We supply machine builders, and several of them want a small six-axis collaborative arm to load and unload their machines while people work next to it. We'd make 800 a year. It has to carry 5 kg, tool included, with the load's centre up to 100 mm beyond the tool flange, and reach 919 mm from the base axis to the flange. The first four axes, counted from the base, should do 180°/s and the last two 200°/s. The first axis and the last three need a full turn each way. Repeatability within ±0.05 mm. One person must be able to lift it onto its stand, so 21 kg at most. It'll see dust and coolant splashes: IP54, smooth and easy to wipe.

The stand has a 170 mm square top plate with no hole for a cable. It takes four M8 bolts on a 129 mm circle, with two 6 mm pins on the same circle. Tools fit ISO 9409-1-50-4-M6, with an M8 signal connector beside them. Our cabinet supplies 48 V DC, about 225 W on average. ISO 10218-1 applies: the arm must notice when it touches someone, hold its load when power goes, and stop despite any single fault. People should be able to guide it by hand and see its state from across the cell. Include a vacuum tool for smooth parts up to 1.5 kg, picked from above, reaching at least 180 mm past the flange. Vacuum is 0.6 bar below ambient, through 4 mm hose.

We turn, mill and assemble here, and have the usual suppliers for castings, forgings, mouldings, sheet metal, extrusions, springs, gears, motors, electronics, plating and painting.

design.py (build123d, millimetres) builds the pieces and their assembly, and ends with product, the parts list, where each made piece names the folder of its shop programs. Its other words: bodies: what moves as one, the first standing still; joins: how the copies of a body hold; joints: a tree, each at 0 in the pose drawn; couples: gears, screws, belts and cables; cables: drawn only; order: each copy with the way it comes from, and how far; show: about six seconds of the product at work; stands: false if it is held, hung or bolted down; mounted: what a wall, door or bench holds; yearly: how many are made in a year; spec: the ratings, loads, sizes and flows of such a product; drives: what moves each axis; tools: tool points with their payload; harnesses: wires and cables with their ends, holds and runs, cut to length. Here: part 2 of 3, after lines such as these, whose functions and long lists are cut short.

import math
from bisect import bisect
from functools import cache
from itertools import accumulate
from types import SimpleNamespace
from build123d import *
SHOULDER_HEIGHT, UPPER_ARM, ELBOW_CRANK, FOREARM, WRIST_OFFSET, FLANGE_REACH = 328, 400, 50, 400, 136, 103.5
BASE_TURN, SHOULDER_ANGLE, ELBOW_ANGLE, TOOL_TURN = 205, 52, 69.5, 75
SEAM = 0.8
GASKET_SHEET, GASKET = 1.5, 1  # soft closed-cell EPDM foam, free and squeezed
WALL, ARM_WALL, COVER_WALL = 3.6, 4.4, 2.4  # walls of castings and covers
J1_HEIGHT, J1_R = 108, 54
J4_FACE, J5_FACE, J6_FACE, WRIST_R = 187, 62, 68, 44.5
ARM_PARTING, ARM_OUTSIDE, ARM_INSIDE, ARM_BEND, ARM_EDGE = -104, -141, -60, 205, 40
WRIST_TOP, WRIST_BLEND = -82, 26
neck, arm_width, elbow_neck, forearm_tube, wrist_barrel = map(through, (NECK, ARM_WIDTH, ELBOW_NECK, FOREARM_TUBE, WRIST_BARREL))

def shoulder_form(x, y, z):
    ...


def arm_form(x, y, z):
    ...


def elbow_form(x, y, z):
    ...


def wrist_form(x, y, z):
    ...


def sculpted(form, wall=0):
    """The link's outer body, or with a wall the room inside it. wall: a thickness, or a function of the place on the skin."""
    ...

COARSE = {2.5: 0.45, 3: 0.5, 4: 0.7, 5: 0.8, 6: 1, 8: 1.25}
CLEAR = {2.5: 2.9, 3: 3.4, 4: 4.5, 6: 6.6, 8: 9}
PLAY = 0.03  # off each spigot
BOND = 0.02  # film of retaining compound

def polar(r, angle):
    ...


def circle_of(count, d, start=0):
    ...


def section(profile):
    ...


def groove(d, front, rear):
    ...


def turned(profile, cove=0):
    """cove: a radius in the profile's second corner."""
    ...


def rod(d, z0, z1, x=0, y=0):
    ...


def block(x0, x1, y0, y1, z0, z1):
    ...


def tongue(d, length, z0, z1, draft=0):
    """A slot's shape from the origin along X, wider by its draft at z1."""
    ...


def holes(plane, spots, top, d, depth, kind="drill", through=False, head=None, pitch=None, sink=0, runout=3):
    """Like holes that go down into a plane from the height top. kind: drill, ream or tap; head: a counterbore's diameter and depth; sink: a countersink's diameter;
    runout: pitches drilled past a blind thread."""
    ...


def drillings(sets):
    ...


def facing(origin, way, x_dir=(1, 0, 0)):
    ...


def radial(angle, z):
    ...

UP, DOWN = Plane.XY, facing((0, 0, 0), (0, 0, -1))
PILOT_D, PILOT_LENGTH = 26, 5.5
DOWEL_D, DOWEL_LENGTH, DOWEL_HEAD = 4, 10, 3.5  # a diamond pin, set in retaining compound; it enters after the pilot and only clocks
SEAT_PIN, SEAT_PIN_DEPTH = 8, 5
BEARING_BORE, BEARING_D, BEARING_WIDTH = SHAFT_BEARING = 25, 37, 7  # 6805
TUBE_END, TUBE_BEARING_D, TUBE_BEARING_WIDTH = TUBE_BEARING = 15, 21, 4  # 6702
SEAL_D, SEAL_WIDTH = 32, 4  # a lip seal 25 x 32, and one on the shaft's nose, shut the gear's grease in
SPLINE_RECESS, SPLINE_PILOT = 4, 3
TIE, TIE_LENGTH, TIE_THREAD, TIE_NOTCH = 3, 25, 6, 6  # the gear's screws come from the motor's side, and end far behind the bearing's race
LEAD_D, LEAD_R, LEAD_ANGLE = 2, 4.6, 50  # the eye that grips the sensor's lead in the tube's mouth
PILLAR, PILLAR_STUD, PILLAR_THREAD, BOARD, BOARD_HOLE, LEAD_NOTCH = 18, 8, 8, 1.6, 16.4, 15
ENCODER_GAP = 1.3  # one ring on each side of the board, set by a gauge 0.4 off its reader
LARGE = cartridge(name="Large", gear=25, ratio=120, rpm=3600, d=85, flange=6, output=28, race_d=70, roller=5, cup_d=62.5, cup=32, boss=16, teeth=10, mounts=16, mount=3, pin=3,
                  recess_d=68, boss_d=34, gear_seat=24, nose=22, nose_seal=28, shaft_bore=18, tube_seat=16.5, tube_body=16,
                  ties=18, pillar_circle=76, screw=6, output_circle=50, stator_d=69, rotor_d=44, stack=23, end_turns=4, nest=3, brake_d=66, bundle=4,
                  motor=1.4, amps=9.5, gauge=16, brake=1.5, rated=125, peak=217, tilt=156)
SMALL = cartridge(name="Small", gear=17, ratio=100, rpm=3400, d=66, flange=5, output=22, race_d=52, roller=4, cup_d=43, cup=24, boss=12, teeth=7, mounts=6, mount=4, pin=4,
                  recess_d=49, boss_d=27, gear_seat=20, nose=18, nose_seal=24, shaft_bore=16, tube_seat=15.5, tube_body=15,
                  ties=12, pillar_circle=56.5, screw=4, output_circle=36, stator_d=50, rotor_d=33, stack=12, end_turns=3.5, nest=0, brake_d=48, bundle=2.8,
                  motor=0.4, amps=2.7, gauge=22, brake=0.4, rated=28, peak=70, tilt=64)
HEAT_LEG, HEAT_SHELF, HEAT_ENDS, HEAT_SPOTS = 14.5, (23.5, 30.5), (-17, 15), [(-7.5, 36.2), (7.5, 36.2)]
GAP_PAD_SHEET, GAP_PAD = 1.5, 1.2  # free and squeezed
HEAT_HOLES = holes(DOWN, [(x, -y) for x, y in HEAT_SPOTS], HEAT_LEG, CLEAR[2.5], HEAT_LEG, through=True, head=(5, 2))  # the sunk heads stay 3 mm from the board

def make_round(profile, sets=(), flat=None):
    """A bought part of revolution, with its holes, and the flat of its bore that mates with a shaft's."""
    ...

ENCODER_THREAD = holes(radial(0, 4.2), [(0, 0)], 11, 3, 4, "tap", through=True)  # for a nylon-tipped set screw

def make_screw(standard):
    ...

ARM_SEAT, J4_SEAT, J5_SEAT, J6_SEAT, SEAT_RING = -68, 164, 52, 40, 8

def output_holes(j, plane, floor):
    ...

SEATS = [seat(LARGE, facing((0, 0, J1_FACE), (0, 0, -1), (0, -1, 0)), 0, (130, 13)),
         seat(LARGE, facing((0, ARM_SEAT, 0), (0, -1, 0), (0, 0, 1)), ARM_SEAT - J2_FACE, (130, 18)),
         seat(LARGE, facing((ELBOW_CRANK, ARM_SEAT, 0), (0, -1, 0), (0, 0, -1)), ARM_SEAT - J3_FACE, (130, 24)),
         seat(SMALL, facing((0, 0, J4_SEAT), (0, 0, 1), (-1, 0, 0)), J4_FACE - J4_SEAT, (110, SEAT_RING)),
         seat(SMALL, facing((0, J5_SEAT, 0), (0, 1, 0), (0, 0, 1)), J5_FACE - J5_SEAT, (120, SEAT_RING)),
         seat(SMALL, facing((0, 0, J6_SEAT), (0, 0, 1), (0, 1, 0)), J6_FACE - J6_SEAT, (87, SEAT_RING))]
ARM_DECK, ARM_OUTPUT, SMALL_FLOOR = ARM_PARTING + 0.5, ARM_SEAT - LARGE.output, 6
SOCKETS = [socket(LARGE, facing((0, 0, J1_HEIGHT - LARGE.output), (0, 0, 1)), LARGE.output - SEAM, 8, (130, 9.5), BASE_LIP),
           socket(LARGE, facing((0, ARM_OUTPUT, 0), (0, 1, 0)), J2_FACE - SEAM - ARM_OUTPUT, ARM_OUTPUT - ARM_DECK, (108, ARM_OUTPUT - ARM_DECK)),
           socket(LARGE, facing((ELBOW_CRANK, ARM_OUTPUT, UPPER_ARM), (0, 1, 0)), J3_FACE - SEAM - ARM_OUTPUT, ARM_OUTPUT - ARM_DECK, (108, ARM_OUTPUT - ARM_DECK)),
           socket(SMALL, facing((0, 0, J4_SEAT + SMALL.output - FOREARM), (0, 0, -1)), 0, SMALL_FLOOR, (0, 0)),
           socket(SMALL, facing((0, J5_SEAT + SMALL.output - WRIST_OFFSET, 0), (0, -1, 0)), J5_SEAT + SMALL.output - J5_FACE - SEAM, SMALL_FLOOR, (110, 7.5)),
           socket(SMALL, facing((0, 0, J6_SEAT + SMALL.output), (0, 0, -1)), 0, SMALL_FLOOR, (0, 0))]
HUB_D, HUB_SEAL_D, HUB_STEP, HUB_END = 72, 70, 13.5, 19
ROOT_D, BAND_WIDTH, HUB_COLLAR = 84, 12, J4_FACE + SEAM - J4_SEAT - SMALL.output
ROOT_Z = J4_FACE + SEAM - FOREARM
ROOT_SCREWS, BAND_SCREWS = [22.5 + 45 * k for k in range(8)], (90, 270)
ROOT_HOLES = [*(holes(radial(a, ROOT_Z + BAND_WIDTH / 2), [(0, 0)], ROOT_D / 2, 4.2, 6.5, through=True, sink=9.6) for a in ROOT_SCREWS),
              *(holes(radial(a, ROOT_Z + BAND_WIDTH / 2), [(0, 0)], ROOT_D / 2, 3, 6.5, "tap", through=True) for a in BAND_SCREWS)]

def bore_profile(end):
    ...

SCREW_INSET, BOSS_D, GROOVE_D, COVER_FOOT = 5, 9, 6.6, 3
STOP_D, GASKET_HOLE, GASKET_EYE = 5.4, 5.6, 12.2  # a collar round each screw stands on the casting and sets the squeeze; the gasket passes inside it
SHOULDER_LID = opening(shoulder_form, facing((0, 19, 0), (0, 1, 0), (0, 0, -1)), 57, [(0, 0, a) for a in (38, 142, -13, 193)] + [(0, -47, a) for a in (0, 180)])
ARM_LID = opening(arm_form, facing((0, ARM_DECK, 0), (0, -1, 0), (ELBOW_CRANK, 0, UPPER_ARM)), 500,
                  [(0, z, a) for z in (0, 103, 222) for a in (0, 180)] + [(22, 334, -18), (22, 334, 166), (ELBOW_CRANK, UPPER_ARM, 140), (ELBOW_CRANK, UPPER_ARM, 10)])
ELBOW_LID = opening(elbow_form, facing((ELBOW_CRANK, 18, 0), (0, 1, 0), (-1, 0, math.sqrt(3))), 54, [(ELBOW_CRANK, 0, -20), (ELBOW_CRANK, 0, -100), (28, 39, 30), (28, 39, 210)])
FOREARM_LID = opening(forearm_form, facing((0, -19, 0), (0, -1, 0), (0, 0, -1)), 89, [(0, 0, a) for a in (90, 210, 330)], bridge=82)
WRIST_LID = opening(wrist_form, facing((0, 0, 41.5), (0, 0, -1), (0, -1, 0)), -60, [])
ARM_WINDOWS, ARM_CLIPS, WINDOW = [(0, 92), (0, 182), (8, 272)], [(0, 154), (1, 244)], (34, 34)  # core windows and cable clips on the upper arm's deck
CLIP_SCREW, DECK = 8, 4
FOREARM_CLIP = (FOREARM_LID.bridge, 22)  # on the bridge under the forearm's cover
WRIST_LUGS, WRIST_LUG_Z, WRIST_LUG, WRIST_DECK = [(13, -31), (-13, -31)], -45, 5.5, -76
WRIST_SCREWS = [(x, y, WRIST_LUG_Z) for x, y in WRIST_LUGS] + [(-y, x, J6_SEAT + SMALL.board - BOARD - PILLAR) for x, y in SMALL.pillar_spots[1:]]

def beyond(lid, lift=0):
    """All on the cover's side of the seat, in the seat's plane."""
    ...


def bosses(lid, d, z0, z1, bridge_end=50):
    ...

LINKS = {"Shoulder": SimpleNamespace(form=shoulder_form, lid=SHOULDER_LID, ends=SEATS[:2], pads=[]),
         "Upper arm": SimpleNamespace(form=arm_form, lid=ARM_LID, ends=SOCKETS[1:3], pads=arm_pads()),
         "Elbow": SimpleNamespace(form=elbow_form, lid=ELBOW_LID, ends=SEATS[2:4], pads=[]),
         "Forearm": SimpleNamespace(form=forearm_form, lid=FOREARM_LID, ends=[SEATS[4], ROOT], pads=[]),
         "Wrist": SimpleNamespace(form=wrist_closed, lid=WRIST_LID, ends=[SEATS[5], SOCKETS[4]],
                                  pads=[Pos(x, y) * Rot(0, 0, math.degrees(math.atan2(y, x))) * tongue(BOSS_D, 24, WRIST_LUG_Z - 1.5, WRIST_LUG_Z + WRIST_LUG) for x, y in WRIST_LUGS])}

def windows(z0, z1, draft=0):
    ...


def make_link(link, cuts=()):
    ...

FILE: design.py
def make_upper_arm():
    return make_link(LINKS["Upper arm"], windows(-DECK - 1, 1))


def make_elbow():
    return make_link(LINKS["Elbow"])


def make_forearm():
    return make_link(LINKS["Forearm"], drillings(ROOT_HOLES))


LUG_FACE = 11


def make_wrist():
    return make_link(LINKS["Wrist"], [rod(LUG_FACE, WRIST_LUG_Z, WRIST_LUG_Z - 20, x, y) for x, y in WRIST_LUGS])


NOSE_X, NOSE_R = 70.3, 40  # this arc ends the forearm's cover in a 0.6 mm land, where its slope would run out to a feather edge


def cover_nose(lid):
    ring = turned([(NOSE_R, 0), (NOSE_R + 9, 0), (NOSE_R + 9, 30), (NOSE_R - 1, 30)])
    return Pos(NOSE_X, 0) * ring & block(lid.bridge, 150, -60, 60, -1, 35)


def cover_bodies(lid):
    """The outside of a cover and the room inside it, in its seat's plane."""
    outside, inside = (lid.plane.location.inverse() * sculpted(lid.form, wall) for wall in (0, COVER_WALL))
    foot, hole = GASKET + COVER_FOOT, 1.9 if lid is ARM_LID else CLEAR[3] / 2
    grooves, walls = [at * tongue(GROOVE_D, 14, foot, 70, 1) for at in lid.rim], [at * tongue(GROOVE_D + 3.4, 14, -6, 70, 1) for at in lid.rim]
    if lid.bridge:
        grooves += [Pos(lid.bridge, 0) * turned([(0, foot + 10), (GROOVE_D / 2, foot + 10), (GROOVE_D / 2 + 0.4, 35), (0, 35)]), cover_nose(lid)]
        walls.append(Pos(lid.bridge, 0) * turned([(0, -6), (4, -6), (4.3, foot + 7), (5.1, foot + 8), (5.5, 35), (0, 35)]))
    pins = [at * turned([(0, -1), (hole, -1), (hole + 0.2, foot + 11), (0, foot + 11)]) for at in lid.screws]
    return outside - grooves - pins, inside - walls


def cover_side(lid):
    return beyond(lid, GASKET) + [at * rod(STOP_D, 0, 2 * GASKET) for at in lid.screws]


def make_cover(lid):
    outside, inside = cover_bodies(lid)
    with BuildPart() as cover:
        add(outside)
        add(cover_side(lid), mode=Mode.INTERSECT)
        add(inside, mode=Mode.SUBTRACT)
    return cover.part


def gasket_faces(lid):
    """The seat's rim, led round the screws."""
    outside, inside = (lid.plane.location.inverse() * sculpted(lid.form, wall) for wall in (0.3, WALL))
    rim = (outside & beyond(lid)) - (inside - bosses(lid, GASKET_EYE, -2, 3, GASKET_EYE / 2) if lid.rim else inside)
    if lid.rim:
        rim -= [at * tongue(GASKET_HOLE, 8, -1, 1) for at in lid.rim] + [at * rod(GASKET_HOLE, -1, 1) for at in lid.screws[len(lid.rim) :]]
    return [f for f in rim.faces().filter_by(GeomType.PLANE) if abs(f.center().Z - max(f.center().X - lid.slope, 0)) < 0.05 and f.normal_at().Z < -0.5]


def make_gasket(lid):
    """Cut flat, and stuck on along the seat and its slope."""
    faces = gasket_faces(lid)
    with BuildPart() as gasket:
        for face in faces:
            extrude(face, -GASKET_SHEET)
        if len(faces) > 1:
            add(Pos(lid.slope, 0) * Rot(0, -22.5, 0) * block(-3, 3, -99, 99, -1, 0.2), mode=Mode.SUBTRACT)
    return gasket.part


# The wrist's crown, in the wrist's frame, where Z points to the tool.
LIGHT_BOARD_D, LIGHT_BOARD_Z, LIGHT_SPOTS, COLLAR_R = 56, -78.6, circle_of(3, 36, 90), 37.6
CAP_D, CAP_NOTCH, LIGHT_HEIGHT, CAP_SEAL_Z, HOOK_WIDTH = 78, 35, 5, -1.1, 10
LIGHT_GAP = 32  # under the cap's notch the cover rises through the light ring
CAP_HOOK = [(34.8, -2.2), (35.85, -2.2), (35.85, -8.42), (36.55, -8.82), (36.55, -9.2), (35.8, -10.5), (34.88, -10.5)]  # 30 degrees on, 60 off


def wrist_cover_bodies():
    under, top = WRIST_DECK + COVER_WALL, WRIST_TOP - LIGHT_HEIGHT + 0.1
    well = turned([(0, WRIST_DECK), (COLLAR_R - 0.15, WRIST_DECK), (COLLAR_R + 0.12, top), (60, top), (60, -100), (0, -100)], cove=COVER_WALL / 2)
    ledge = rod(120, WRIST_TOP, -99) - Rot(0, 0, CAP_NOTCH) * Pos(20, 0) * tongue(LIGHT_GAP, 20, WRIST_TOP + 1, -90, -1)
    pockets, walls = [well, ledge, turned([(0, under), (11, under), (11.2, -80), (0, -80)])], [rod(120, under, -100)]
    for x, y, z in WRIST_SCREWS:
        floor = z - COVER_FOOT
        pockets.append(Pos(x, y) * turned([(0, z + 1), (1.7, z + 1), (1.75, floor), (3.1, floor), (3.6, -80), (0, -80)]))
        walls.append(Pos(x, y) * turned([(0, z), (4.8, z), (5.3, -80), (0, -80)]))
    posts = [Pos(x, y) * turned([(0, WRIST_DECK + 1), (2.8, WRIST_DECK + 1), (2.7, LIGHT_BOARD_Z), (0, LIGHT_BOARD_Z)]) for x, y in LIGHT_SPOTS]
    pilots = [rod(1.75, under, -80, x, y) for x, y in LIGHT_SPOTS]
    return sculpted(wrist_form) - pockets + posts - pilots, sculpted(wrist_form, COVER_WALL) - walls


def make_wrist_cover():
    outside, inside = wrist_cover_bodies()
    with BuildPart() as cover:
        add(outside)
        add(wrist_cover_side(), mode=Mode.INTERSECT)
        add(inside, mode=Mode.SUBTRACT)
    return cover.part


def wrist_cover_side():
    return WRIST_LID.plane.location * beyond(WRIST_LID, GASKET) + [rod(LUG_FACE, WRIST_LUG_Z + 0.5, -60, x, y) for x, y in WRIST_LUGS]


def make_light_ring():
    with BuildPart() as ring:
        revolve(section([(COLLAR_R - 0.1, 0), (COLLAR_R - 0.2, -3.5), (36.08, -3.5), (36, LIGHT_HEIGHT - 0.5), (36.3, LIGHT_HEIGHT), (39.2, LIGHT_HEIGHT), (39.7, 0)]), Axis.Z)
        rebate = turned([(COLLAR_R - 0.1, 0), (45, 0), (45, LIGHT_HEIGHT + 1), (COLLAR_R - 0.2, LIGHT_HEIGHT + 1)])
        add(rebate & Rot(0, 0, -CAP_NOTCH) * Pos(20, 0) * tongue(LIGHT_GAP + 0.2, 30, -1, LIGHT_HEIGHT + 2, 1), mode=Mode.SUBTRACT)
    return ring.part


def make_wrist_cap():
    """An O-ring 69 x 1.5 seals it in the light ring, and two hooks catch under that; a blade in the notch lifts it."""
    with BuildPart() as cap:
        with BuildSketch(Plane.XZ):
            with BuildLine():
                Polyline((0, 3), (0, 1), (33.6, 0), (33.7, -3), (35.85, -3), (35.85, -2.1), (34.85, -2), (34.85, 0), (CAP_D / 2, 0))
                RadiusArc((CAP_D / 2, 0), (CAP_D / 2 - 2, 1.8), -2.1)
                RadiusArc((CAP_D / 2 - 2, 1.8), (0, 3), -572)
            make_face()
        revolve(axis=Axis.Z)
        add(turned(CAP_HOOK) & block(-HOOK_WIDTH / 2, HOOK_WIDTH / 2, -CAP_D, CAP_D, -12, 0))
        add(Rot(0, 0, -CAP_NOTCH) * block(CAP_D / 2 - 2.4, CAP_D, -5, 5, -1, 4), mode=Mode.SUBTRACT)
    return cap.part


def make_light_board():
    with BuildPart() as board:
        with BuildSketch():
            Circle(LIGHT_BOARD_D / 2)
            with Locations([(x, -y) for x, y in LIGHT_SPOTS]):
                Circle(1.35, mode=Mode.SUBTRACT)
        extrude(amount=BOARD)
    return board.part


BAND = [(ROOT_D / 2 + 0.12, 0.2), (WRIST_R + 0.1, 0.2), (WRIST_R - 0.05, BAND_WIDTH - 0.2), (ROOT_D / 2, BAND_WIDTH - 0.2)]
BAND_HOLE = holes(radial(90, BAND_WIDTH / 2), [(0, 0)], WRIST_R, CLEAR[3], 3, through=True, sink=7)


def make_forearm_ring(drilled=True):
    with BuildPart() as half:
        revolve(Rot(0, 0, 0.2) * section(BAND), Axis.Z, 179.6)
        if drilled:
            add(drillings([BAND_HOLE]), mode=Mode.SUBTRACT)
    return half.part


HUB = [(23, HUB_STEP - 1, 0.5), (31.5, HUB_STEP - 1), (31.5, HUB_END, 0.5), (HUB_SEAL_D / 2 - 0.05, HUB_END, 0.6), (HUB_SEAL_D / 2 - 0.05, HUB_STEP), ((HUB_D - PLAY) / 2, HUB_STEP, 0.5),
       ((HUB_D - PLAY) / 2, HUB_COLLAR), (40.4, HUB_COLLAR), (40.4, 0, 0.3), (PILOT_D / 2, 0, 0.5), (PILOT_D / 2, SMALL_FLOOR), (23, SMALL_FLOOR)]
HUB_GROOVE = (HUB_SEAL_D - 1.6, HUB_END - 1.8, HUB_END - 3.3)  # for an O-ring 68 x 1
HUB_HOLES = output_holes(SMALL, DOWN, SMALL_FLOOR)
HUB_THREADS = [holes(radial(a, HUB_COLLAR + BAND_WIDTH / 2), [(0, 0)], HUB_D / 2, 4, 8, "tap") for a in ROOT_SCREWS]


def make_forearm_hub():
    with BuildPart() as hub:
        revolve(section(HUB), Axis.Z)
        revolve(groove(*HUB_GROOVE), Axis.Z, mode=Mode.SUBTRACT)
        add(drillings(HUB_HOLES + HUB_THREADS), mode=Mode.SUBTRACT)
    return hub.part


# ---------------------------------------------------------------- base; X points along its cable
FOOT_R, FOOT_HEIGHT, SCALLOP_R, SCALLOP_CIRCLE, SCALLOP_FLOOR = 74, 35, 12.5, 138.5, 37
BOLT_CIRCLE = 129  # four M8 bolts
FLARE = [(FOOT_R - 0.7, FOOT_HEIGHT), (66, 39.5), (61, 48), (58.3, 59), (56.6, 73), (55.2, 90), (J1_R - 0.1, J1_HEIGHT + 4.4)]
GLAND_Z, GLAND_SEAT, EARTH_Z = 14, 72, 30
FOOT_HOLES = holes(UP, circle_of(4, BOLT_CIRCLE, 45), SCALLOP_FLOOR, CLEAR[8], SCALLOP_FLOOR, through=True, head=(14, 9))
FOOT_PINS = holes(DOWN, circle_of(2, BOLT_CIRCLE, 90), 0, 6, 8, "ream")  # 6 H7, for a round and a diamond pin in the stand
MOUTH_R, LEDGE, BASE_RECESS, BASE_PLATE_D, BASE_PLATE = 45.5, 9, 4, 114, 2  # a plate closes the foot
BASE_SEAL = (99.2, 1.5)  # seat of the O-ring 95 x 2
BASE_THREADS = holes(DOWN, circle_of(6, 107, 30), -BASE_RECESS, 3, LEDGE - BASE_RECESS, "tap", through=True)
BASE_PILLAR, BASE_PILLAR_STUD, COLUMN_PILLAR = 50, 6, 80  # they hold J1's wires at the two ends of their twist
BASE_PILLAR_HOLE = holes(SOCKETS[0].plane, circle_of(1, LARGE.output_circle, 180), 0, 3, SOCKETS[0].floor, "tap", through=True)
GLAND_HOLE = holes(radial(0, GLAND_Z), [(0, 0)], FOOT_R, 16, 14.2, "tap", head=(22, FOOT_R - GLAND_SEAT), pitch=1.5, runout=1)
EARTH_HOLE = holes(radial(0, EARTH_Z), [(0, 0)], FOOT_R, 4, 13, "tap", through=True, head=(9, FOOT_R - GLAND_SEAT))  # its seat is masked from the paint
DRAINS = [holes(radial(a, J1_HEIGHT - LARGE.output + 1), [(0, 0)], 56.3, 4, 7, sink=5.7) for a in (165, 195)]  # at the back, from below the V-ring's track


def foot_radius(z):
    return FOOT_R + (FLARE[0][0] - FOOT_R) * z / FOOT_HEIGHT


def base_bodies(stock=0):
    """The base's outside and the room under it."""
    with BuildPart() as outside:
        with BuildSketch(Plane.XZ):
            with BuildLine():
                Polyline(FLARE[-1], (0, FLARE[-1][1]), (0, -stock), (FOOT_R + stock / 50, -stock), FLARE[0])
                Spline(*FLARE)
            make_face()
        revolve(axis=Axis.Z)
        with PolarLocations(SCALLOP_CIRCLE / 2, 4, 45):
            add(turned([(0, SCALLOP_FLOOR), (SCALLOP_R, SCALLOP_FLOOR), (SCALLOP_R + 1.3, J1_HEIGHT), (0, J1_HEIGHT)]), mode=Mode.SUBTRACT)
    roof = J1_HEIGHT - LARGE.output - SOCKETS[0].pad[1]
    with BuildPart() as inside:
        revolve(section([(0, -5), (MOUTH_R, -5), (MOUTH_R, LEDGE, 1), (FOOT_R - 5.4, LEDGE, 2), (FOOT_R - 6, FOOT_HEIGHT - 3, 2), (57, FOOT_HEIGHT + 7, 3), (51.5, roof, 3), (0, roof)]), Axis.Z)
        with PolarLocations(BOLT_CIRCLE / 2, 2, 90):
            add(tongue(14, 10, 0, LEDGE + 4), mode=Mode.SUBTRACT)
        with PolarLocations(BOLT_CIRCLE / 2, 4, 45):
            add(tongue(22, 15, -6, roof + 1, 2), mode=Mode.SUBTRACT)
        add(Pos(FOOT_R + 3, 0) * tongue(28, 10, -6, roof, 2), mode=Mode.SUBTRACT)
    return outside.part, inside.part


def make_base():
    outside, inside = base_bodies()
    with BuildPart() as base:
        add(outside)
        add(inside, mode=Mode.SUBTRACT)
        add(SOCKETS[0].plane.location * turned(bore_profile(SOCKETS[0])), mode=Mode.SUBTRACT)
        add([rod(BASE_PLATE_D + 1, 0, BASE_RECESS), rod(BASE_SEAL[0], 0, BASE_RECESS + BASE_SEAL[1])], mode=Mode.SUBTRACT)
        add(drillings([*SOCKETS[0].holes, BASE_PILLAR_HOLE, FOOT_HOLES, FOOT_PINS, BASE_THREADS, GLAND_HOLE, EARTH_HOLE, *DRAINS]), mode=Mode.SUBTRACT)
        add([h.plane.location * Pos(0, 0, h.top - h.depth) * turned([(0, 0), (h.d / 2, 0), (0, -0.3 * h.d)]) for h in DRAINS], mode=Mode.SUBTRACT)  # the drill's point
    return base.part


def make_base_plate():
    with BuildPart() as plate:
        with BuildSketch():
            Circle(BASE_PLATE_D / 2)
            with Locations(BASE_THREADS.spots):
                Circle(CLEAR[3] / 2, mode=Mode.SUBTRACT)
        extrude(amount=BASE_PLATE)
    return plate.part


def make_hexagon_part(profile, *hexagons, turn=0):
    """A bought part of revolution with hexagons (across flats, from, to, bore)."""
    with BuildPart() as part:
        revolve(section(profile), Axis.Z)
        for flats, z0, z1, bore in hexagons:
            with BuildSketch(Plane.XY.offset(z0)):
                RegularPolygon(flats / 2, 6, major_radius=False, rotation=turn)
                Circle(bore / 2, mode=Mode.SUBTRACT)
            extrude(amount=z1 - z0)
    return part.part


CABLE_D = 9


def make_gland():
    return make_hexagon_part([(CABLE_D / 2, -8), (8, -8, 0.8), (8, 0), (10.8, 0), (10.8, 4, 0.8), (7.4, 4), (7.4, 12, 2.2), (CABLE_D / 2, 12)], (15, 4, 8, 12))


# ---------------------------------------------------------------- flange; X points to the button, Z to the tool
RING_TOP, RING_END, PLATE_END, RING_BORE_D, PLATE_CIRCLE = J6_SEAT + SMALL.output, 92.5, 98.3, 74, 81
RING_FLOOR, RING_STEP, RING_STEP_D = RING_TOP + SMALL_FLOOR, RING_END - 4, 72
SOCKET_ANGLE = 58
BUTTON, TOOL_SOCKET = radial(0, 81.5), radial(SOCKET_ANGLE, 83)
PLATE_SPOTS, TOOL_BOARD_SPOTS, TOOL_BOARD_D, TOOL_PILLAR, TOOL_PILLAR_STUD = circle_of(6, PLATE_CIRCLE, 30), circle_of(3, 56, 30), 64, 6, 5
FLANGE_PIN_ANGLE, FLANGE_PIN_PROUD = 120, 2.5  # a diamond pin clocks the tool flange to the flange ring
FLANGE_PIN = circle_of(1, PLATE_CIRCLE, FLANGE_PIN_ANGLE)
FLANGE_RING = [(RING_BORE_D / 2, RING_END, 0.4), (WRIST_R, RING_END, 0.3), (WRIST_R, J6_FACE + SEAM, 0.4), (40.4, J6_FACE + SEAM), (40.4, RING_TOP, 0.4), (PILOT_D / 2, RING_TOP, 0.5),
               (PILOT_D / 2, RING_FLOOR), (33, RING_FLOOR), (33, RING_FLOOR + 5), (RING_STEP_D / 2, RING_FLOOR + 5), (RING_STEP_D / 2, RING_STEP), (RING_BORE_D / 2, RING_STEP)]
FLANGE_RING_HOLES = [*output_holes(SMALL, UP.offset(RING_FLOOR), SMALL_FLOOR), holes(UP, PLATE_SPOTS, RING_END, 3, 8.5, "tap"), holes(UP, TOOL_BOARD_SPOTS, RING_FLOOR, 3, SMALL_FLOOR, "tap", through=True),
                     holes(UP, FLANGE_PIN, RING_END, DOWEL_D + 0.01, DOWEL_LENGTH - FLANGE_PIN_PROUD, "ream")]
BUTTON_HOLE = holes(BUTTON, [(0, 0)], WRIST_R, 12, 9.5, "tap", through=True, pitch=1, sink=15)
# The M8 socket's hexagon bears on a milled flat, and a D-hole clocks it by the flat of its thread
SOCKET_HOLE, SOCKET_FLAT, SOCKET_SINK = 8.2, 3.6, 10
SOCKET_SEAT, SOCKET_SEAT_WIDTH, SOCKET_SEAT_CORNER = 36.3, 12, 3

# ISO 9409-1-50-4-M6
BOSS, RECESS, TOOL_SPOTS, TOOL_PIN = 63, 31.5, circle_of(4, 50, 45), circle_of(1, 50)
TOOL_FLANGE = [(0, FLANGE_REACH - 6), (RECESS / 2, FLANGE_REACH - 6), (RECESS / 2, FLANGE_REACH, 0.5), (BOSS / 2, FLANGE_REACH, 0.5), (BOSS / 2, PLATE_END), (WRIST_R, PLATE_END, 0.5), (WRIST_R, RING_END, 0.3),
               ((RING_BORE_D - PLAY) / 2, RING_END), ((RING_BORE_D - PLAY) / 2, RING_END - 3.4, 0.4), (0, RING_END - 3.4)]
FLANGE_GROOVE = (RING_BORE_D - 1.6, RING_END - 0.9, RING_END - 2.4)  # for an O-ring 72 x 1
TOOL_FLANGE_HOLES = [holes(UP, TOOL_SPOTS, FLANGE_REACH, 6, 10.6, "tap", runout=2.2), holes(UP, TOOL_PIN, FLANGE_REACH, 6, 7, "ream"),
                     holes(UP, PLATE_SPOTS, PLATE_END, CLEAR[3], PLATE_END - RING_END, through=True, head=(6, 3.2))]
FLANGE_PIN_HOLE = holes(DOWN, [(x, -y) for x, y in FLANGE_PIN], -RING_END, DOWEL_D + 0.02, FLANGE_PIN_PROUD + 0.2, "ream")


def make_flange_ring():
    with BuildPart() as ring:
        revolve(section(FLANGE_RING), Axis.Z)
        add(drillings([*FLANGE_RING_HOLES, BUTTON_HOLE]), mode=Mode.SUBTRACT)
        with BuildSketch(facing(TOOL_SOCKET.from_local_coords((-SOCKET_SEAT_WIDTH / 2, 0, SOCKET_SEAT - SOCKET_SEAT_CORNER)), (0, 0, 1), TOOL_SOCKET.y_dir)):
            SlotCenterToCenter(SOCKET_SEAT_WIDTH, 2 * SOCKET_SEAT_CORNER)
        extrude(amount=2 * SOCKET_SEAT_WIDTH, mode=Mode.SUBTRACT)
        with BuildSketch(TOOL_SOCKET.offset(SOCKET_SEAT - 1)):
            Circle(SOCKET_HOLE / 2)
            with Locations((SOCKET_FLAT, 0)):
                Rectangle(SOCKET_HOLE, SOCKET_HOLE, align=(Align.MIN, Align.CENTER), mode=Mode.SUBTRACT)
        extrude(amount=WRIST_R, mode=Mode.SUBTRACT)
        add(TOOL_SOCKET.location * turned([(0, WRIST_R - SOCKET_SINK / 2), (SOCKET_SINK / 2 + 1, WRIST_R + 1), (0, WRIST_R + 1)]), mode=Mode.SUBTRACT)
    return ring.part


def make_tool_flange():
    with BuildPart() as flange:
        revolve(section(TOOL_FLANGE), Axis.Z)
        revolve(groove(*FLANGE_GROOVE), Axis.Z, mode=Mode.SUBTRACT)
        add(drillings([*TOOL_FLANGE_HOLES, FLANGE_PIN_HOLE]), mode=Mode.SUBTRACT)
    return flange.part


TOOL_BOARD_HOLE = 25


def make_tool_board():
    with BuildPart() as board:
        with BuildSketch():
            Circle(TOOL_BOARD_D / 2)
            Circle(TOOL_BOARD_HOLE / 2, mode=Mode.SUBTRACT)
            with Locations(TOOL_BOARD_SPOTS):
                Circle(1.6, mode=Mode.SUBTRACT)
        extrude(amount=BOARD)
    return board.part


BUTTON_DEPTH, SOCKET_DEPTH, SOCKET_SHOULDER, SOCKET_NOSE = 13, 11.8, SOCKET_SEAT - WRIST_R, 7.5


def make_button():
    """A spanner screws it in by the hexagon behind its thread"""
    return make_hexagon_part([(0, -BUTTON_DEPTH), (4, -BUTTON_DEPTH), (4, -8), (6, -8), (6, -1.5), (7.3, -0.2), (7.3, 0.5, 0.3), (5, 0.5), (5, -0.6), (4.3, -0.6), (4.3, 1, 0.4), (0, 1)],
                             (9, -BUTTON_DEPTH, -8, 4))


def make_tool_socket():
    """It goes in from the inside, bedded on sealant, so that its plug passes no hole; its hexagon clears the tool flange however it is turned"""
    with BuildPart() as part:
        add(make_hexagon_part([(0, -SOCKET_DEPTH), (4, -SOCKET_DEPTH), (4, SOCKET_NOSE, 0.5), (2.8, SOCKET_NOSE), (2.8, 1), (0, 1)], (10, SOCKET_SHOULDER - 3, SOCKET_SHOULDER, 6), turn=30))
        add(block(SOCKET_FLAT - 0.1, 5, -4, 4, SOCKET_SHOULDER, SOCKET_NOSE), mode=Mode.SUBTRACT)
    return part.part


def make_socket_nut():
    return make_hexagon_part([(4, -0.8), (4.2, -0.8), (4.9, -0.1), (4.9, 2), (4, 2)], (10, 0.2, 2, 9))


def make_socket_cap():
    return make_round([(0, SOCKET_NOSE), (4, SOCKET_NOSE), (4, 3), (5.5, 3), (5.5, 9, 1.2), (0, 9)])


# ---------------------------------------------------------------- suction tool; X points to the air fitting
TOOL_CLOCK, ADAPTER_END, TUBE_D, TUBE_TIP, TUBE_FLAT = -135, 112.5, 30, 269, 13
PORT_PLATE, PORT_Z, PORT_SCREWS, CUP_Z = (18, 132, 206, 4), 159, (138, 200), 312
TUBE_THREAD, STUB, TUBE_THREAD_DEPTH, TUBE_ROOM, STEM_THREAD, STEM_THREAD_DEPTH, STEM_CORE = (12, 1.5), 16, 19, 100, 8, 14, 6.8
TUBE_SEAL, PORT_SEAL = (17.25, 1.2), (10.2, 0.8)  # seats of the O-rings 14 x 1.5 and 8 x 1
ADAPTER = [(0, ADAPTER_END + STUB), (TUBE_THREAD[0] / 2, ADAPTER_END + STUB, 1), (TUBE_THREAD[0] / 2, ADAPTER_END), (BOSS / 2, ADAPTER_END, 0.5), (BOSS / 2, FLANGE_REACH, 0.3),
           (RECESS / 2 - 0.05, FLANGE_REACH), (RECESS / 2 - 0.05, FLANGE_REACH - 4, 0.6), (0, FLANGE_REACH - 4)]
TOOL_HEAD = 6
ADAPTER_RELIEF = (9.7, ADAPTER_END + 3, ADAPTER_END)
ADAPTER_HOLES = [holes(UP, circle_of(4, 50), ADAPTER_END, CLEAR[6], 9, through=True, head=(10.5, TOOL_HEAD)), holes(DOWN, circle_of(1, 50, TOOL_CLOCK), -FLANGE_REACH, 5.97, 5, "ream")]
SUCTION_TUBE = [(0, TUBE_TIP), (TUBE_D / 2, TUBE_TIP, 0.6), (TUBE_D / 2, ADAPTER_END, 0.3), (0, ADAPTER_END)]
SIDE = radial(0, 0)
TUBE_HOLES = [holes(SIDE, [(z, 0) for z in PORT_SCREWS], TUBE_FLAT, 3, 4.9, "tap", runout=2), holes(SIDE, [(PORT_Z, 0)], TUBE_FLAT, 4, 8.4, through=True)]
PORT_HOLES = [holes(DOWN, [(z, 0) for z in PORT_SCREWS], 0, CLEAR[3], PORT_PLATE[3], through=True), holes(DOWN, [(PORT_Z, 0)], 0, 5, PORT_PLATE[3], "tap", through=True, head=PORT_SEAL)]


def make_tool_adapter():
    with BuildPart() as adapter:
        revolve(section(ADAPTER), Axis.Z)
        revolve(groove(*ADAPTER_RELIEF), Axis.Z, mode=Mode.SUBTRACT)
        add(drillings(ADAPTER_HOLES), mode=Mode.SUBTRACT)
    return adapter.part


def make_suction_tube():
    d, pitch = TUBE_THREAD
    with BuildPart() as tube:
        revolve(section(SUCTION_TUBE), Axis.Z)
        add([rod(d, ADAPTER_END, ADAPTER_END + TUBE_THREAD_DEPTH), rod(d - pitch, ADAPTER_END, ADAPTER_END + TUBE_ROOM), rod(TUBE_SEAL[0], ADAPTER_END, ADAPTER_END + TUBE_SEAL[1])], mode=Mode.SUBTRACT)
        add([rod(STEM_THREAD, TUBE_TIP - STEM_THREAD_DEPTH, TUBE_TIP), rod(STEM_CORE, ADAPTER_END, TUBE_TIP), rod(PORT_SEAL[0], TUBE_TIP - PORT_SEAL[1], TUBE_TIP)], mode=Mode.SUBTRACT)
        add(block(TUBE_FLAT, TUBE_D, -TUBE_D, TUBE_D, PORT_PLATE[1] - 0.5, PORT_PLATE[2] + 0.5), mode=Mode.SUBTRACT)
        add(drillings(TUBE_HOLES), mode=Mode.SUBTRACT)
    return tube.part


def make_port_plate():
    width, start, end, thick = PORT_PLATE
    with BuildPart() as plate:
        with BuildSketch(), Locations(((start + end) / 2, 0)):
            Rectangle(end - start, width)
        extrude(amount=thick)
        add(drillings(PORT_HOLES), mode=Mode.SUBTRACT)
    return plate.part


FITTING = 17


def make_air_fitting():
    return make_hexagon_part([(1.3, -3), (2.5, -3), (2.5, 0), (5, 0), (5, 13), (3.2, 13), (3.2, 15), (4.8, 15), (4.8, FITTING, 0.5), (2, FITTING), (2, 4), (1.3, 4)], (12, 0, 3, 6), (10.2, 3, 12, 6))


def make_cup_stem():
    return make_hexagon_part([(1.5, -11), (4, -11, 0.6), (4, 4), (3.3, 4), (3.3, 29), (7, 29, 0.5), (7, 33, 0.5), (3.5, 33), (3.5, 35.5), (4.4, 35.5), (3.3, 38), (1.5, 38)], (12, 0, 3, 5), (8, 18, 29, 5))


def make_suction_cup():
    """Its neck sits behind the stem's barb."""
    return make_round([(3.4, -10), (6.5, -10), (6.5, -5.5), (15, -0.8), (15, 0), (13.8, 0), (3.2, -4.2), (3.2, -5), (4.3, -7.5), (3.4, -7.5)])


def make_o_ring(bore, cord):
    with BuildPart() as ring:
        Torus((bore + cord) / 2, cord / 2)
    return ring.part


# ---------------------------------------------------------------- metal labels, blank
FOIL = 0.3
RATING_PLATE_ARC, RATING_PLATE_Z = (232, 322), (125, 160)  # on the column; heights over the floor
EARTH_PLATE_D, EARTH_PLATE_ANGLE, EARTH_PLATE_Z = 17, 17, 24  # on the foot, beside the earth screw


def foil(radius, heights):
    """The section of a label on a skin whose radius is given by the height."""
    inside = [(radius(z) + BOND, z) for z in heights]
    return section([*inside, *((r + FOIL, z) for r, z in inside[::-1])])


def make_rating_plate():
    start, end = RATING_PLATE_ARC
    with BuildPart() as plate:
        revolve(Rot(0, 0, start) * foil(lambda z: neck(z - SHOULDER_HEIGHT)[0], RATING_PLATE_Z), Axis.Z, end - start)
    return plate.part


def make_earth_plate():
    with BuildPart() as plate:
        revolve(foil(foot_radius, (0, FOOT_HEIGHT)), Axis.Z, 2 * EARTH_PLATE_ANGLE)
        add(radial(EARTH_PLATE_ANGLE, EARTH_PLATE_Z).location * rod(EARTH_PLATE_D, 0, 2 * FOOT_R), mode=Mode.INTERSECT)
    return plate.part


# ---------------------------------------------------------------- air hose
STRAP, HOSE_D, COIL_D, COIL_PITCH = 4.8, 4, 10, 14
HOLDERS = {"Column": SimpleNamespace(form=shoulder_form, centre=Vector(0, 0, -124), angle=0, lock=157, eye=None),
           "Upper arm": SimpleNamespace(form=arm_form, centre=Vector(0, ARM_PARTING, 154), angle=100, lock=-18, eye=33),
           "Elbow": SimpleNamespace(form=elbow_form, centre=Vector(0, 0, 137), angle=192, lock=106, eye=37)}


def girth(holder, angle, off, dz=0):
    way, r = Vector(*polar(1, angle), 0), 45
    for _ in range(12):
        r -= holder.form(*(holder.centre + way * r + Vector(0, 0, dz))) - off
    return holder.centre + way * r + Vector(0, 0, dz)


def holder_plane(holder, angle):
    return facing(girth(holder, angle, 0), (0, 0, 1), (*polar(1, angle), 0))


def make_hose_holder(holder):
    def belt(off, half):
        return Solid.make_loft([Wire([Edge.make_spline([girth(holder, a + 2, off, dz) for a in range(0, 360, 5)], periodic=True, parameters=list(range(73)))]) for dz in (-half, half)], ruled=True)

    saddle = holder_plane(holder, holder.angle).location
    with BuildPart() as part:
        add(belt(1.4, STRAP / 2))
        add(belt(0.12, STRAP / 2 + 0.2), mode=Mode.SUBTRACT)
        add(holder_plane(holder, holder.lock).location * block(0.6, 6.5, -3.5, 3.5, -4, 4))
        if holder.eye:
            add(saddle * (block(0.85, 8, -11, 11, -13, 13) + block(7, 17, -8, 8, -10, 10) + block(16, holder.eye - 11, -4, 4, -4, 4)))
            add(saddle * Pos(holder.eye, 0) * turned([(10.5, -6, 1), (15.5, -6, 1.5), (15.5, 6, 1.5), (10.5, 6, 1)]))
        else:
            add(saddle * (block(0.6, 10, -6, 6, -4, 4) + rod(10, -10, 10, 13) - rod(HOSE_D + 1, -10, 10, 13)))
    return part.part


CLIP_FOOT, TOOL_BUNDLE = 1.6, 2


def clip_eye(bundle):
    return -CLIP_SCREW, 0, bundle / 2 + 1.1


def make_cable_clip(bundle):
    """P-clip: its screw stands at the origin, and the wires run along Y."""
    with BuildPart() as clip:
        with BuildSketch(Plane.XZ):
            with Locations((-2, CLIP_FOOT / 2)):
                Rectangle(12, CLIP_FOOT)
            with Locations(clip_eye(bundle)[::2]):
                Circle(bundle / 2 + 1)
                Circle(bundle / 2, mode=Mode.SUBTRACT)
        extrude(amount=4, both=True)
        add(rod(CLEAR[3], 0, 2), mode=Mode.SUBTRACT)
    return clip.part


BODIES = ["base", "shoulder", "upper arm", "elbow", "forearm", "wrist", "flange"]
AT = {"base": Rot(0, 0, BASE_TURN), "shoulder": Pos(0, 0, SHOULDER_HEIGHT)}
AT["upper arm"] = AT["shoulder"] * Rot(0, -SHOULDER_ANGLE, 0)
AT["elbow"] = AT["upper arm"] * Pos(ELBOW_CRANK, 0, UPPER_ARM) * Rot(0, -ELBOW_ANGLE, 0) * Pos(-ELBOW_CRANK, 0, 0)

AT["forearm"] = AT["elbow"] * Pos(0, 0, FOREARM)
WRIST_ANGLE = 180 - SHOULDER_ANGLE - ELBOW_ANGLE
AT["wrist"] = AT["forearm"] * Rot(0, -WRIST_ANGLE, 0) * Pos(0, WRIST_OFFSET, 0)
AT["flange"] = AT["wrist"] * Rot(0, 0, TOOL_TURN)


def axis(k, holder, limits, angle, speed):
    """holder: the link in which the cartridge sits; limits and angle count from the arm standing straight."""
    on, moves = BODIES[k : k + 2]
    return SimpleNamespace(name=f"J{k + 1}", size=SEATS[k].size, on=on, moves=moves, holder=holder, driven=moves if holder == on else on, speed=speed, range=[v - angle for v in limits],
                           fixed=AT[holder] * SEATS[k].plane.location, output=AT[moves if holder == on else on] * SOCKETS[k].plane.location * Rot(180, 0, 0) * Pos(0, 0, -SEATS[k].size.output))


# The controller keeps these ranges and speeds, and keeps the links clear of each other; there are no stops
AXES = J1, J2, J3, J4, J5, J6 = [axis(0, "shoulder", (-360, 360), BASE_TURN - 180, 180), axis(1, "shoulder", (-160, 150), SHOULDER_ANGLE, 180), axis(2, "elbow", (-170, 140), ELBOW_ANGLE, 180),
                                 axis(3, "elbow", (-360, 360), 0, 180), axis(4, "forearm", (-360, 360), -WRIST_ANGLE, 200), axis(5, "wrist", (-360, 360), TOOL_TURN, 200)]
COPIES, FLIP = {}, Rot(180, 0, 0)


def put(piece, body, *places):
    """Enters copies of a piece, and gives their names."""
    known = COPIES.setdefault(piece, [])
    known += [(body, at) for at in places]
    return [f"{piece}-{len(known) - len(places) + k + 1}" for k in range(len(places))]


def point(at, x=0, y=0, z=0):
    return [round(v, 3) for v in (at * Pos(x, y, z)).position]


def way(at, x=0, y=0, z=1):
    return [round(v, 6) for v in (at * Pos(x, y, z)).position - at.position]


def spread(at, spots, z, turn=Location()):
    return [at * Pos(x, y, z) * turn for x, y in spots]


def step(copies, at=None, side=1, travel=30):
    return {"put": copies, **({"from": way(at, z=side), "travel": travel} if at else {})}


JOINS, COUPLES, DRIVES, ROTORS, CLIPS = [], [], [], [], {}
CLIP_SIZES = {"Large": LARGE.bundle, "Small": SMALL.bundle, "Tool": TOOL_BUNDLE}


def join(kind, first, *others):
    JOINS.extend([first[0], other[0], kind] for other in others)
    return first


def board_top(a):
    return a.fixed * Pos(0, 0, a.size.board - BOARD) * FLIP


def fit_clip(name, size, body, at):
    """It is sprung round wires that lie there already, and screwed shut."""
    clip, screw = put(f"{size} cable clip", body, at), put("Tool board screw" if body == "flange" else "Board screw", body, at * Pos(0, 0, CLIP_FOOT))
    CLIPS[name] = {"by": clip[0], "at": point(at, *clip_eye(CLIP_SIZES[size])), "along": way(at, 0, 1, 0), "after": screw[0]}
    return [step(clip, at), step(screw, at)]


def post_height(a):
    return COLUMN_PILLAR if a is J1 else PILLAR


def lead_angle(a):
    """The eye stands on the side of the sensor's socket where lead and bus do not cross."""
    return -LEAD_ANGLE if a is J4 else LEAD_ANGLE


def clamp_wires(a):
    """Once bus and sensor lead are threaded: the slit grommet in the tube's mouth, and the clip over the board."""
    j, mouth = a.size, a.output * Pos(0, 0, a.size.tube_front) * Rot(0, 0, lead_angle(a))
    grommet = join("press", put("Lead grommet", a.driven, mouth), a.tube)
    a.eye = {"by": grommet[0], "at": point(mouth, LEAD_R, 0, -3), "along": way(mouth), "after": grommet[0]}
    return [step(grommet, mouth), *fit_clip(f"{a.name} clip", "Tool" if a is J6 else j.name, a.holder, board_top(a) * Pos(*j.pillar_spots[0], post_height(a)) * Rot(0, 0, 180))]


def fit_board(a, shaft):
    """The rear of a cartridge: the board between its two encoder rings, and the pillar that holds the wires."""
    j, at, top = a.size, a.fixed, board_top(a)
    a.board = put(f"{j.name} drive board", a.holder, at * Pos(0, 0, j.board) * FLIP)[0]
    steps = [step(join("glue", put("Motor encoder ring", f"{a.name} rotor", at * Pos(0, 0, j.board + ENCODER_GAP)), shaft), at, -1)]
    if j is LARGE:
        bridge = put("Heat bridge", a.holder, at * Pos(0, 0, j.back))
        steps += [step(bridge, at, -1), step(put("Heat bridge screw, thread lock", a.holder, *spread(at, HEAT_SPOTS, j.back - HEAT_LEG + HEAT_HOLES.head[1], FLIP)), at, -1, 40),
                  step(join("glue", put("Thermal pad", a.holder, at * Pos(0, 0, j.board + GAP_PAD - GAP_PAD_SHEET)), bridge), at, -1)]
    count, hub = 3 if a is J6 else 1, top * Pos(0, 0, ENCODER_GAP) * Rot(0, 0, 45)
    posts, screws = put("Column pillar" if a is J1 else "Board pillar", a.holder, *spread(top, j.pillar_spots[:count], 0)), put("Board screw", a.holder, *spread(top, j.pillar_spots[count:], 0))
    a.post, grub = posts[0], hub * ENCODER_THREAD.plane.location * Pos(0, 0, TUBE_END / 2 - 0.01 + 3)
    a.grommet = join("press", put("Grommet", a.driven, a.output * Pos(0, 0, j.tube_rear) * FLIP), a.tube)[0]
    return [*steps, step([a.board], at, -1), step(posts + screws, at, -1), step(put("Output encoder ring", a.driven, hub), at, -1),
            step(put("Encoder set screw, thread lock", a.driven, grub), grub, 1, 40), step([a.grommet], at, -1)]


def fit_cartridge(a):
    """Places a joint's pieces, and gives the steps that build it on the bench and screw it into its link. Shaft bearings are pressed on the shaft by their inner rings, and slide into their seats."""
    # Pillars and board screws have thread lock too; the flange is bedded on anaerobic sealant, and thread lock closes its screws' holes
    j, at, out, rotor = a.size, a.fixed, a.output, f"{a.name} rotor"
    fixed, turning, driven = ((lambda piece, body=body, at=place: put(f"{j.name} {piece}", body, at)) for body, place in ((a.holder, at), (rotor, at), (a.driven, out)))
    housing, stator, plate, brake, spline, outer = map(fixed, ("motor housing", "stator", "bearing plate", "brake", "circular spline", "crossed roller bearing outer ring"))
    shaft, magnets, hub, disc, wave = map(turning, ("motor shaft", "rotor", "brake hub", "brake disc", "wave generator"))
    flexspline, sensor, inner, tube = map(driven, ("flexspline", "torque sensor", "crossed roller bearing inner ring", "cable tube"))
    front, rear = (put("Shaft bearing outer ring", a.holder, at * Pos(0, 0, z)) + join("press", put("Shaft bearing inner ring", rotor, at * Pos(0, 0, z)), shaft)
                   for z in (j.floor, j.rear_bearing - BEARING_WIDTH))
    steady = join("press", put("Tube bearing outer ring", rotor, at * Pos(0, 0, j.shaft_rear)), shaft) + put("Tube bearing inner ring", a.driven, at * Pos(0, 0, j.shaft_rear))
    seal = join("press", put("Shaft seal", a.holder, at * Pos(0, 0, j.spline_rear + SPLINE_PILOT - 1 - SEAL_WIDTH)), housing)
    nose_seal = join("press", put(f"{j.name} nose seal", a.driven, at * Pos(0, 0, j.boss_rear) * FLIP), flexspline)
    washer = put("Wave spring washer", a.holder, at * Pos(0, 0, j.rear_bearing - BEARING_WIDTH - 1))
    a.stator, a.brake, a.sensor, a.tube = stator[0], brake[0], sensor[0], tube
    # The cable tube is pressed into the loose gear, while a hollow anvil stands in the open cup under the flexspline's boss: no force passes rollers, cup or torque sensor.
    gear = [step(flexspline + inner + outer + spline + join("glue", sensor, flexspline)), step(join("press", tube, flexspline), at, 1, 140), step(nose_seal, at, -1, 120)]
    bench = [step(housing), step(seal, at, -1, 60),
             {"group": rotor, "steps": [step(shaft), step(join("glue", magnets, shaft), at, -1, 60), step(front, at, 1, 50), step(steady, at, -1)]}, step([f"@{rotor}"], at, -1, 90),
             step(join("glue", stator, housing), at, -1, 60), step(rear, at, -1, 40),
             {"group": f"{a.name} plate", "steps": [step(plate), step(washer, at)]}, step([f"@{a.name} plate"], at, -1, 40),
             step(put("Board pillar", a.holder, *spread(at, j.pillar_spots, j.back, FLIP)), at, -1), step(join("glue", join("press", wave, shaft), shaft), at, 1, 40),
             {"group": f"{a.name} gear", "steps": gear}, step([f"@{a.name} gear"], at, 1, 140),
             step(put("Gear screw, thread lock", a.holder, *spread(at, j.tie_spots, j.tie_seat, FLIP)), at, -1, 70),
             step(join("glue", hub, shaft), at, -1), step(brake + disc, at, -1), step(put("Brake screw, thread lock", a.holder, *spread(at, j.brake_spots, j.brake_end, FLIP)), at, -1),
             *fit_board(a, shaft), *([] if a is J3 else clamp_wires(a))]
    ROTORS.append({"name": rotor, "type": "hinge", "on": a.holder, "moves": rotor, "at": point(at), "axis": way(at)})
    COUPLES.append({"follows": rotor, "drive": a.name, "ratio": -j.ratio if a.holder == a.on else j.ratio, "between": wave + flexspline, "unit": True})
    DRIVES.append({"joint": a.name, "by": stator + magnets, "rated": j.rated, "peak": j.peak, "speed": a.speed, "brake": True})
    link = ["Forearm-1" if a is J5 else f"{a.holder.capitalize()} housing-1"]
    return [step(join("press", put(f"{j.name} seat pin", a.holder, *spread(at, j.pin_spots, -SEAT_PIN_DEPTH)), link), at, 1, 45),
            {"group": f"{a.name} cartridge", "steps": bench}, step([f"@{a.name} cartridge"], at, 1, 120 + post_height(a)),
            step(put(f"{j.name} mount screw, thread lock", a.holder, *spread(at, j.mount_spots, j.flange)), at, 1, 45), step(join("press", fixed("V-ring"), outer), at, 1, 40),
            step(join("glue", put("Diamond pin", a.driven, *spread(out, j.dowel_spots, j.output + DOWEL_HEAD - DOWEL_LENGTH)), inner), at)]


def output_screws(a):
    return step(put(f"{a.size.name} output screw, thread lock", a.driven, *spread(a.output, a.size.output_spots, a.size.output + SOCKETS[AXES.index(a)].floor)), a.output, 1, 120)


def fit_cover(name, lid, casting):
    body = name.lower()
    at = AT[body] * lid.plane.location
    screws = [at * place * Pos(0, 0, GASKET + COVER_FOOT + 10 * (k >= len(lid.rim))) for k, place in enumerate(lid.screws)]
    return [step(join("glue", put(f"{name} gasket", body, at), [f"{casting}-1"]), at, 1, 50), step(put(f"{name} cover", body, at), at, 1, 60),
            step(put("Cover screw", body, *screws[: len(lid.rim)]) + (put("Long cover screw", body, screws[-1]) if lid.bridge else []), at, 1, 60)]


def fit_arm():
    base, arm, fore, wrist, flange = (AT[b] for b in ("base", "upper arm", "forearm", "wrist", "flange"))
    gland, earth = (base * hole.plane.location * Pos(0, 0, GLAND_SEAT) for hole in (GLAND_HOLE, EARTH_HOLE))
    (pillar,) = spread(base * SOCKETS[0].plane.location, BASE_PILLAR_HOLE.spots, -SOCKETS[0].floor, FLIP)
    clips = spread(arm * facing((0, ARM_DECK, 0), (0, -1, 0)).location, [(x + CLIP_SCREW, z) for x, z in ARM_CLIPS], 0)
    root = [fore * h.plane.location for h in ROOT_HOLES]
    button, port = (flange * plane.location * Pos(0, 0, WRIST_R) for plane in (BUTTON, TOOL_SOCKET))
    *fixings, post = spread(flange, TOOL_BOARD_SPOTS, RING_FLOOR + TOOL_PILLAR + BOARD)
    (pin,) = spread(flange, FLANGE_PIN, RING_END + FLANGE_PIN_PROUD - DOWEL_LENGTH, Rot(0, 0, FLANGE_PIN_ANGLE))
    return [step(put("Base", "base", base)), step(put("Cable gland", "base", gland), gland), step(put("Earth screw", "base", earth), earth),
            {"group": "shoulder", "steps": [step(put("Shoulder housing", "shoulder", AT["shoulder"])), *fit_cartridge(J1)]}, step(["@shoulder"], base, 1, 60), output_screws(J1),
            step(put("Base pillar", "base", pillar), pillar, 1, 90), *fit_clip("base clip", "Large", "base", pillar * Pos(0, 0, BASE_PILLAR) * Rot(0, 0, 180)), *fit_cartridge(J2),
            step(put("Upper arm", "upper arm", arm), J2.fixed, 1, 70), output_screws(J2),
            *fit_clip("lower clip", "Large", "upper arm", clips[0]), *fit_clip("upper clip", "Large", "upper arm", clips[1]),
            {"group": "elbow", "steps": [step(put("Elbow housing", "elbow", AT["elbow"])), *fit_cartridge(J3), *fit_cartridge(J4)]}, step(["@elbow"], J3.fixed, -1, 70), output_screws(J3), *clamp_wires(J3),
            step(put("Forearm hub", "forearm", J4.output * Pos(0, 0, SMALL.output)), fore), output_screws(J4),
            step(put("Hub O-ring", "forearm", J4.output * Pos(0, 0, SMALL.output + sum(HUB_GROOVE[1:]) / 2)), fore),
            {"group": "forearm", "steps": [step(put("Forearm", "forearm", fore)), *fit_cartridge(J5)]}, step(["@forearm"], fore),
            *(step(put("Root screw, thread lock", "forearm", at * Pos(0, 0, ROOT_D / 2 - 0.32)), at) for at in root[:8]),
            *fit_clip("forearm clip", "Small", "forearm", fore * FOREARM_LID.plane.location * Pos(FOREARM_CLIP) * Rot(0, 0, 90)),
            *(s for angle, at in zip(BAND_SCREWS, root[8:]) for s in (step(put("Forearm ring", "forearm", fore * Pos(0, 0, ROOT_Z) * Rot(0, 0, angle - 90)), at, 1, 60),
                                                                      step(put("Ring screw", "forearm", at * Pos(0, 0, WRIST_R - 0.14)), at))),
            step(put("Wrist housing", "wrist", wrist), J5.fixed, 1, 40), output_screws(J5), *fit_cartridge(J6),
            step(ring := put("Flange ring", "flange", flange), flange), output_screws(J6), step(join("glue", put("Diamond pin", "flange", pin), ring), flange),
            {"put": put("Tool socket", "flange", port), "path": [way(port, z=-22), way(flange, z=30)]},
            step(put("Tool socket nut", "flange", port), port), step(put("Tool socket cap", "flange", port), port),
            step(put("Tool board pillar", "flange", *spread(flange, TOOL_BOARD_SPOTS, RING_FLOOR)), flange, 1, 40),
            step(put("Tool board", "flange", flange * Pos(0, 0, RING_FLOOR + TOOL_PILLAR)), flange),
            step(put("Tool board screw", "flange", *fixings) + put("Tool board pillar", "flange", post), flange), *fit_clip("flange clip", "Tool", "flange", post * Pos(0, 0, TOOL_PILLAR) * Rot(0, 0, -90)),
            step(put("Hand-guiding button", "flange", button), button)]


def fit_covers():
    base, wrist, flange = AT["base"], AT["wrist"], AT["flange"]
    crown = wrist * Pos(0, 0, WRIST_TOP) * FLIP
    cap, foot = crown * Pos(0, 0, LIGHT_HEIGHT), base * Pos(0, 0, BASE_RECESS) * FLIP
    cover, ring = put("Wrist cover", "wrist", wrist), put("Light ring", "wrist", crown)
    return [step(put("Base O-ring", "base", foot * Pos(0, 0, -BASE_SEAL[1] / 2)), foot), step(put("Base plate", "base", foot), foot),
            step(put("Base plate screw, thread lock", "base", *spread(foot, BASE_THREADS.spots, BASE_PLATE)), foot),
            step(join("glue", put("Earth plate", "base", base), ["Base-1"]), base * radial(EARTH_PLATE_ANGLE, 0).location),
            step(join("glue", put("Rating plate", "shoulder", Location()), ["Shoulder housing-1"]), radial(sum(RATING_PLATE_ARC) / 2, 0).location),
            *fit_cover("Shoulder", SHOULDER_LID, "Shoulder housing"), *fit_cover("Upper arm", ARM_LID, "Upper arm"), *fit_cover("Elbow", ELBOW_LID, "Elbow housing"), *fit_cover("Forearm", FOREARM_LID, "Forearm"),
            step(join("glue", put("Wrist gasket", "wrist", wrist * WRIST_LID.plane.location), ["Wrist housing-1"]), crown, 1, 110), step(cover, crown, 1, 110),
            step(put("Cover screw", "wrist", *(wrist * Pos(p) * FLIP * Pos(0, 0, COVER_FOOT) for p in WRIST_SCREWS)), crown, 1, 60),
            step(put("Light board", "wrist", wrist * Pos(0, 0, LIGHT_BOARD_Z) * FLIP), crown),
            step(put("Light board screw", "wrist", *spread(wrist, LIGHT_SPOTS, LIGHT_BOARD_Z - BOARD, FLIP)), crown),
            step(join("glue", ring, cover), crown),
            {"group": "cap", "steps": [step(join("snap", put("Wrist cap", "wrist", cap), ring)), step(put("Cap O-ring", "wrist", cap * Pos(0, 0, CAP_SEAL_Z)), cap, -1)]}, step(["@cap"], cap),
            {"group": "tool flange", "steps": [step(put("Tool flange", "flange", flange)), step(put("Flange O-ring", "flange", flange * Pos(0, 0, sum(FLANGE_GROOVE[1:]) / 2)), flange, -1)]},
            step(["@tool flange"], flange), step(put("Flange screw, thread lock", "flange", *spread(flange, PLATE_SPOTS, PLATE_END - 3.2)), flange)]


TOOL = AT["flange"] * Rot(0, 0, TOOL_CLOCK)
PORT = TOOL * SIDE.location * Pos(0, 0, TUBE_FLAT)
EYES = {name: AT[body] * holder_plane(HOLDERS[name], HOLDERS[name].angle).location * Pos(HOLDERS[name].eye or 13, 0) for name, body in (("Column", "shoulder"), ("Upper arm", "upper arm"), ("Elbow", "elbow"))}


def fit_tool():
    # Tube, stem and port screws have thread lock; the cup's "press" is a rubber neck over a barb
    adapter, stem = put("Tool adapter", "flange", TOOL), put("Cup stem", "flange", TOOL * Pos(0, 0, TUBE_TIP))
    pin = join("press", put("Tool dowel", "flange", *spread(AT["flange"], TOOL_PIN, FLANGE_REACH - 5)), adapter)
    holders = [join("tie", put(f"{name} hose holder", body, AT[body]), [f"{link}-1"])
               for name, body, link in (("Column", "shoulder", "Shoulder housing"), ("Upper arm", "upper arm", "Upper arm"), ("Elbow", "elbow", "Elbow housing"))]
    return [{"group": "adapter", "steps": [step(adapter), step(pin, TOOL, -1)]}, step(["@adapter"], TOOL),
            step(put("Tool screw, thread lock", "flange", *spread(AT["flange"], TOOL_SPOTS, ADAPTER_END - TOOL_HEAD)), TOOL),
            step(put("Tube O-ring", "flange", TOOL * Pos(0, 0, ADAPTER_END + TUBE_SEAL[1] / 2)), TOOL), step(put("Suction tube", "flange", TOOL), TOOL),
            step(put("Port O-ring", "flange", PORT * Pos(PORT_Z, 0, PORT_SEAL[1] / 2)), PORT), step(put("Port plate", "flange", PORT), PORT),
            step(put("Port screw", "flange", *spread(PORT, [(z, 0) for z in PORT_SCREWS], PORT_PLATE[3])), PORT),
            step(put("Air fitting", "flange", PORT * Pos(PORT_Z, 0, PORT_PLATE[3])), PORT),
            step(put("Port O-ring", "flange", TOOL * Pos(0, 0, TUBE_TIP - PORT_SEAL[1] / 2)), TOOL), step(stem, TOOL),
            step(join("press", put("Suction cup", "flange", TOOL * Pos(0, 0, CUP_Z)), stem), TOOL), *({"put": holder, "in_place": "tied"} for holder in holders)]


ORDER = [*fit_arm(), *fit_covers(), *fit_tool()]

# ---------------------------------------------------------------- pieces
SCREWS = {"Gear screw, thread lock": f"ISO4762 M{TIE}x{TIE_LENGTH}", "Large mount screw, thread lock": "ISO4762 M3x12",
          "Small mount screw, thread lock": "ISO4762 M4x12", "Brake screw, thread lock": "ISO4762 M2.5x16", "Heat bridge screw, thread lock": "ISO4762 M2.5x20",
          "Encoder set screw, thread lock": "ISO4026 M3x3", "Base plate screw, thread lock": "ISO7380 M3x8",
          "Large output screw, thread lock": "ISO4762 M6x16", "Small output screw, thread lock": "ISO4762 M4x12", "Root screw, thread lock": "ISO10642 M4x12", "Ring screw": "ISO10642 M3x8",
          "Flange screw, thread lock": "ISO4762 M3x10", "Cover screw": "ISO4762 M3x10", "Long cover screw": "ISO4762 M3x20", "Board screw": "ISO7380 M3x6", "Tool board screw": "ISO7380 M3x5",
          "Light board screw": "TAPPING 2.2x6.5", "Tool screw, thread lock": "ISO4762 M6x12", "Port screw": "ISO7380 M3x8", "Earth screw": "ISO7380 M4x8"}


def placed(piece, shape=None):
    shape = make_screw(SCREWS[piece]) if shape is None else shape
    return [at * shape for _, at in COPIES[piece]]


def thread(d, z0, z1, male=False, pitch=None):
    return {"male": male, "d": d, "pitch": pitch or COARSE[d], "from": [0, 0, z0], "to": [0, 0, z1]}


def threads(*sets):
    return [{"male": False, "d": h.d, "pitch": h.pitch, "from": point(h.plane.location, x, y, h.top), "to": point(h.plane.location, x, y, h.top - h.depth)} for h in sets if h.kind == "tap" for x, y in h.spots]


def made(names, material, finish, **more):
    return {name: {"folder": name.lower().replace(" ", "_"), "material": material, "finish": finish, **more} for name in names.split(", ")}


def bought(name, material, finish, grams, **more):
    return {"bought": name, "material": material, "finish": finish, "grams": grams, **more}
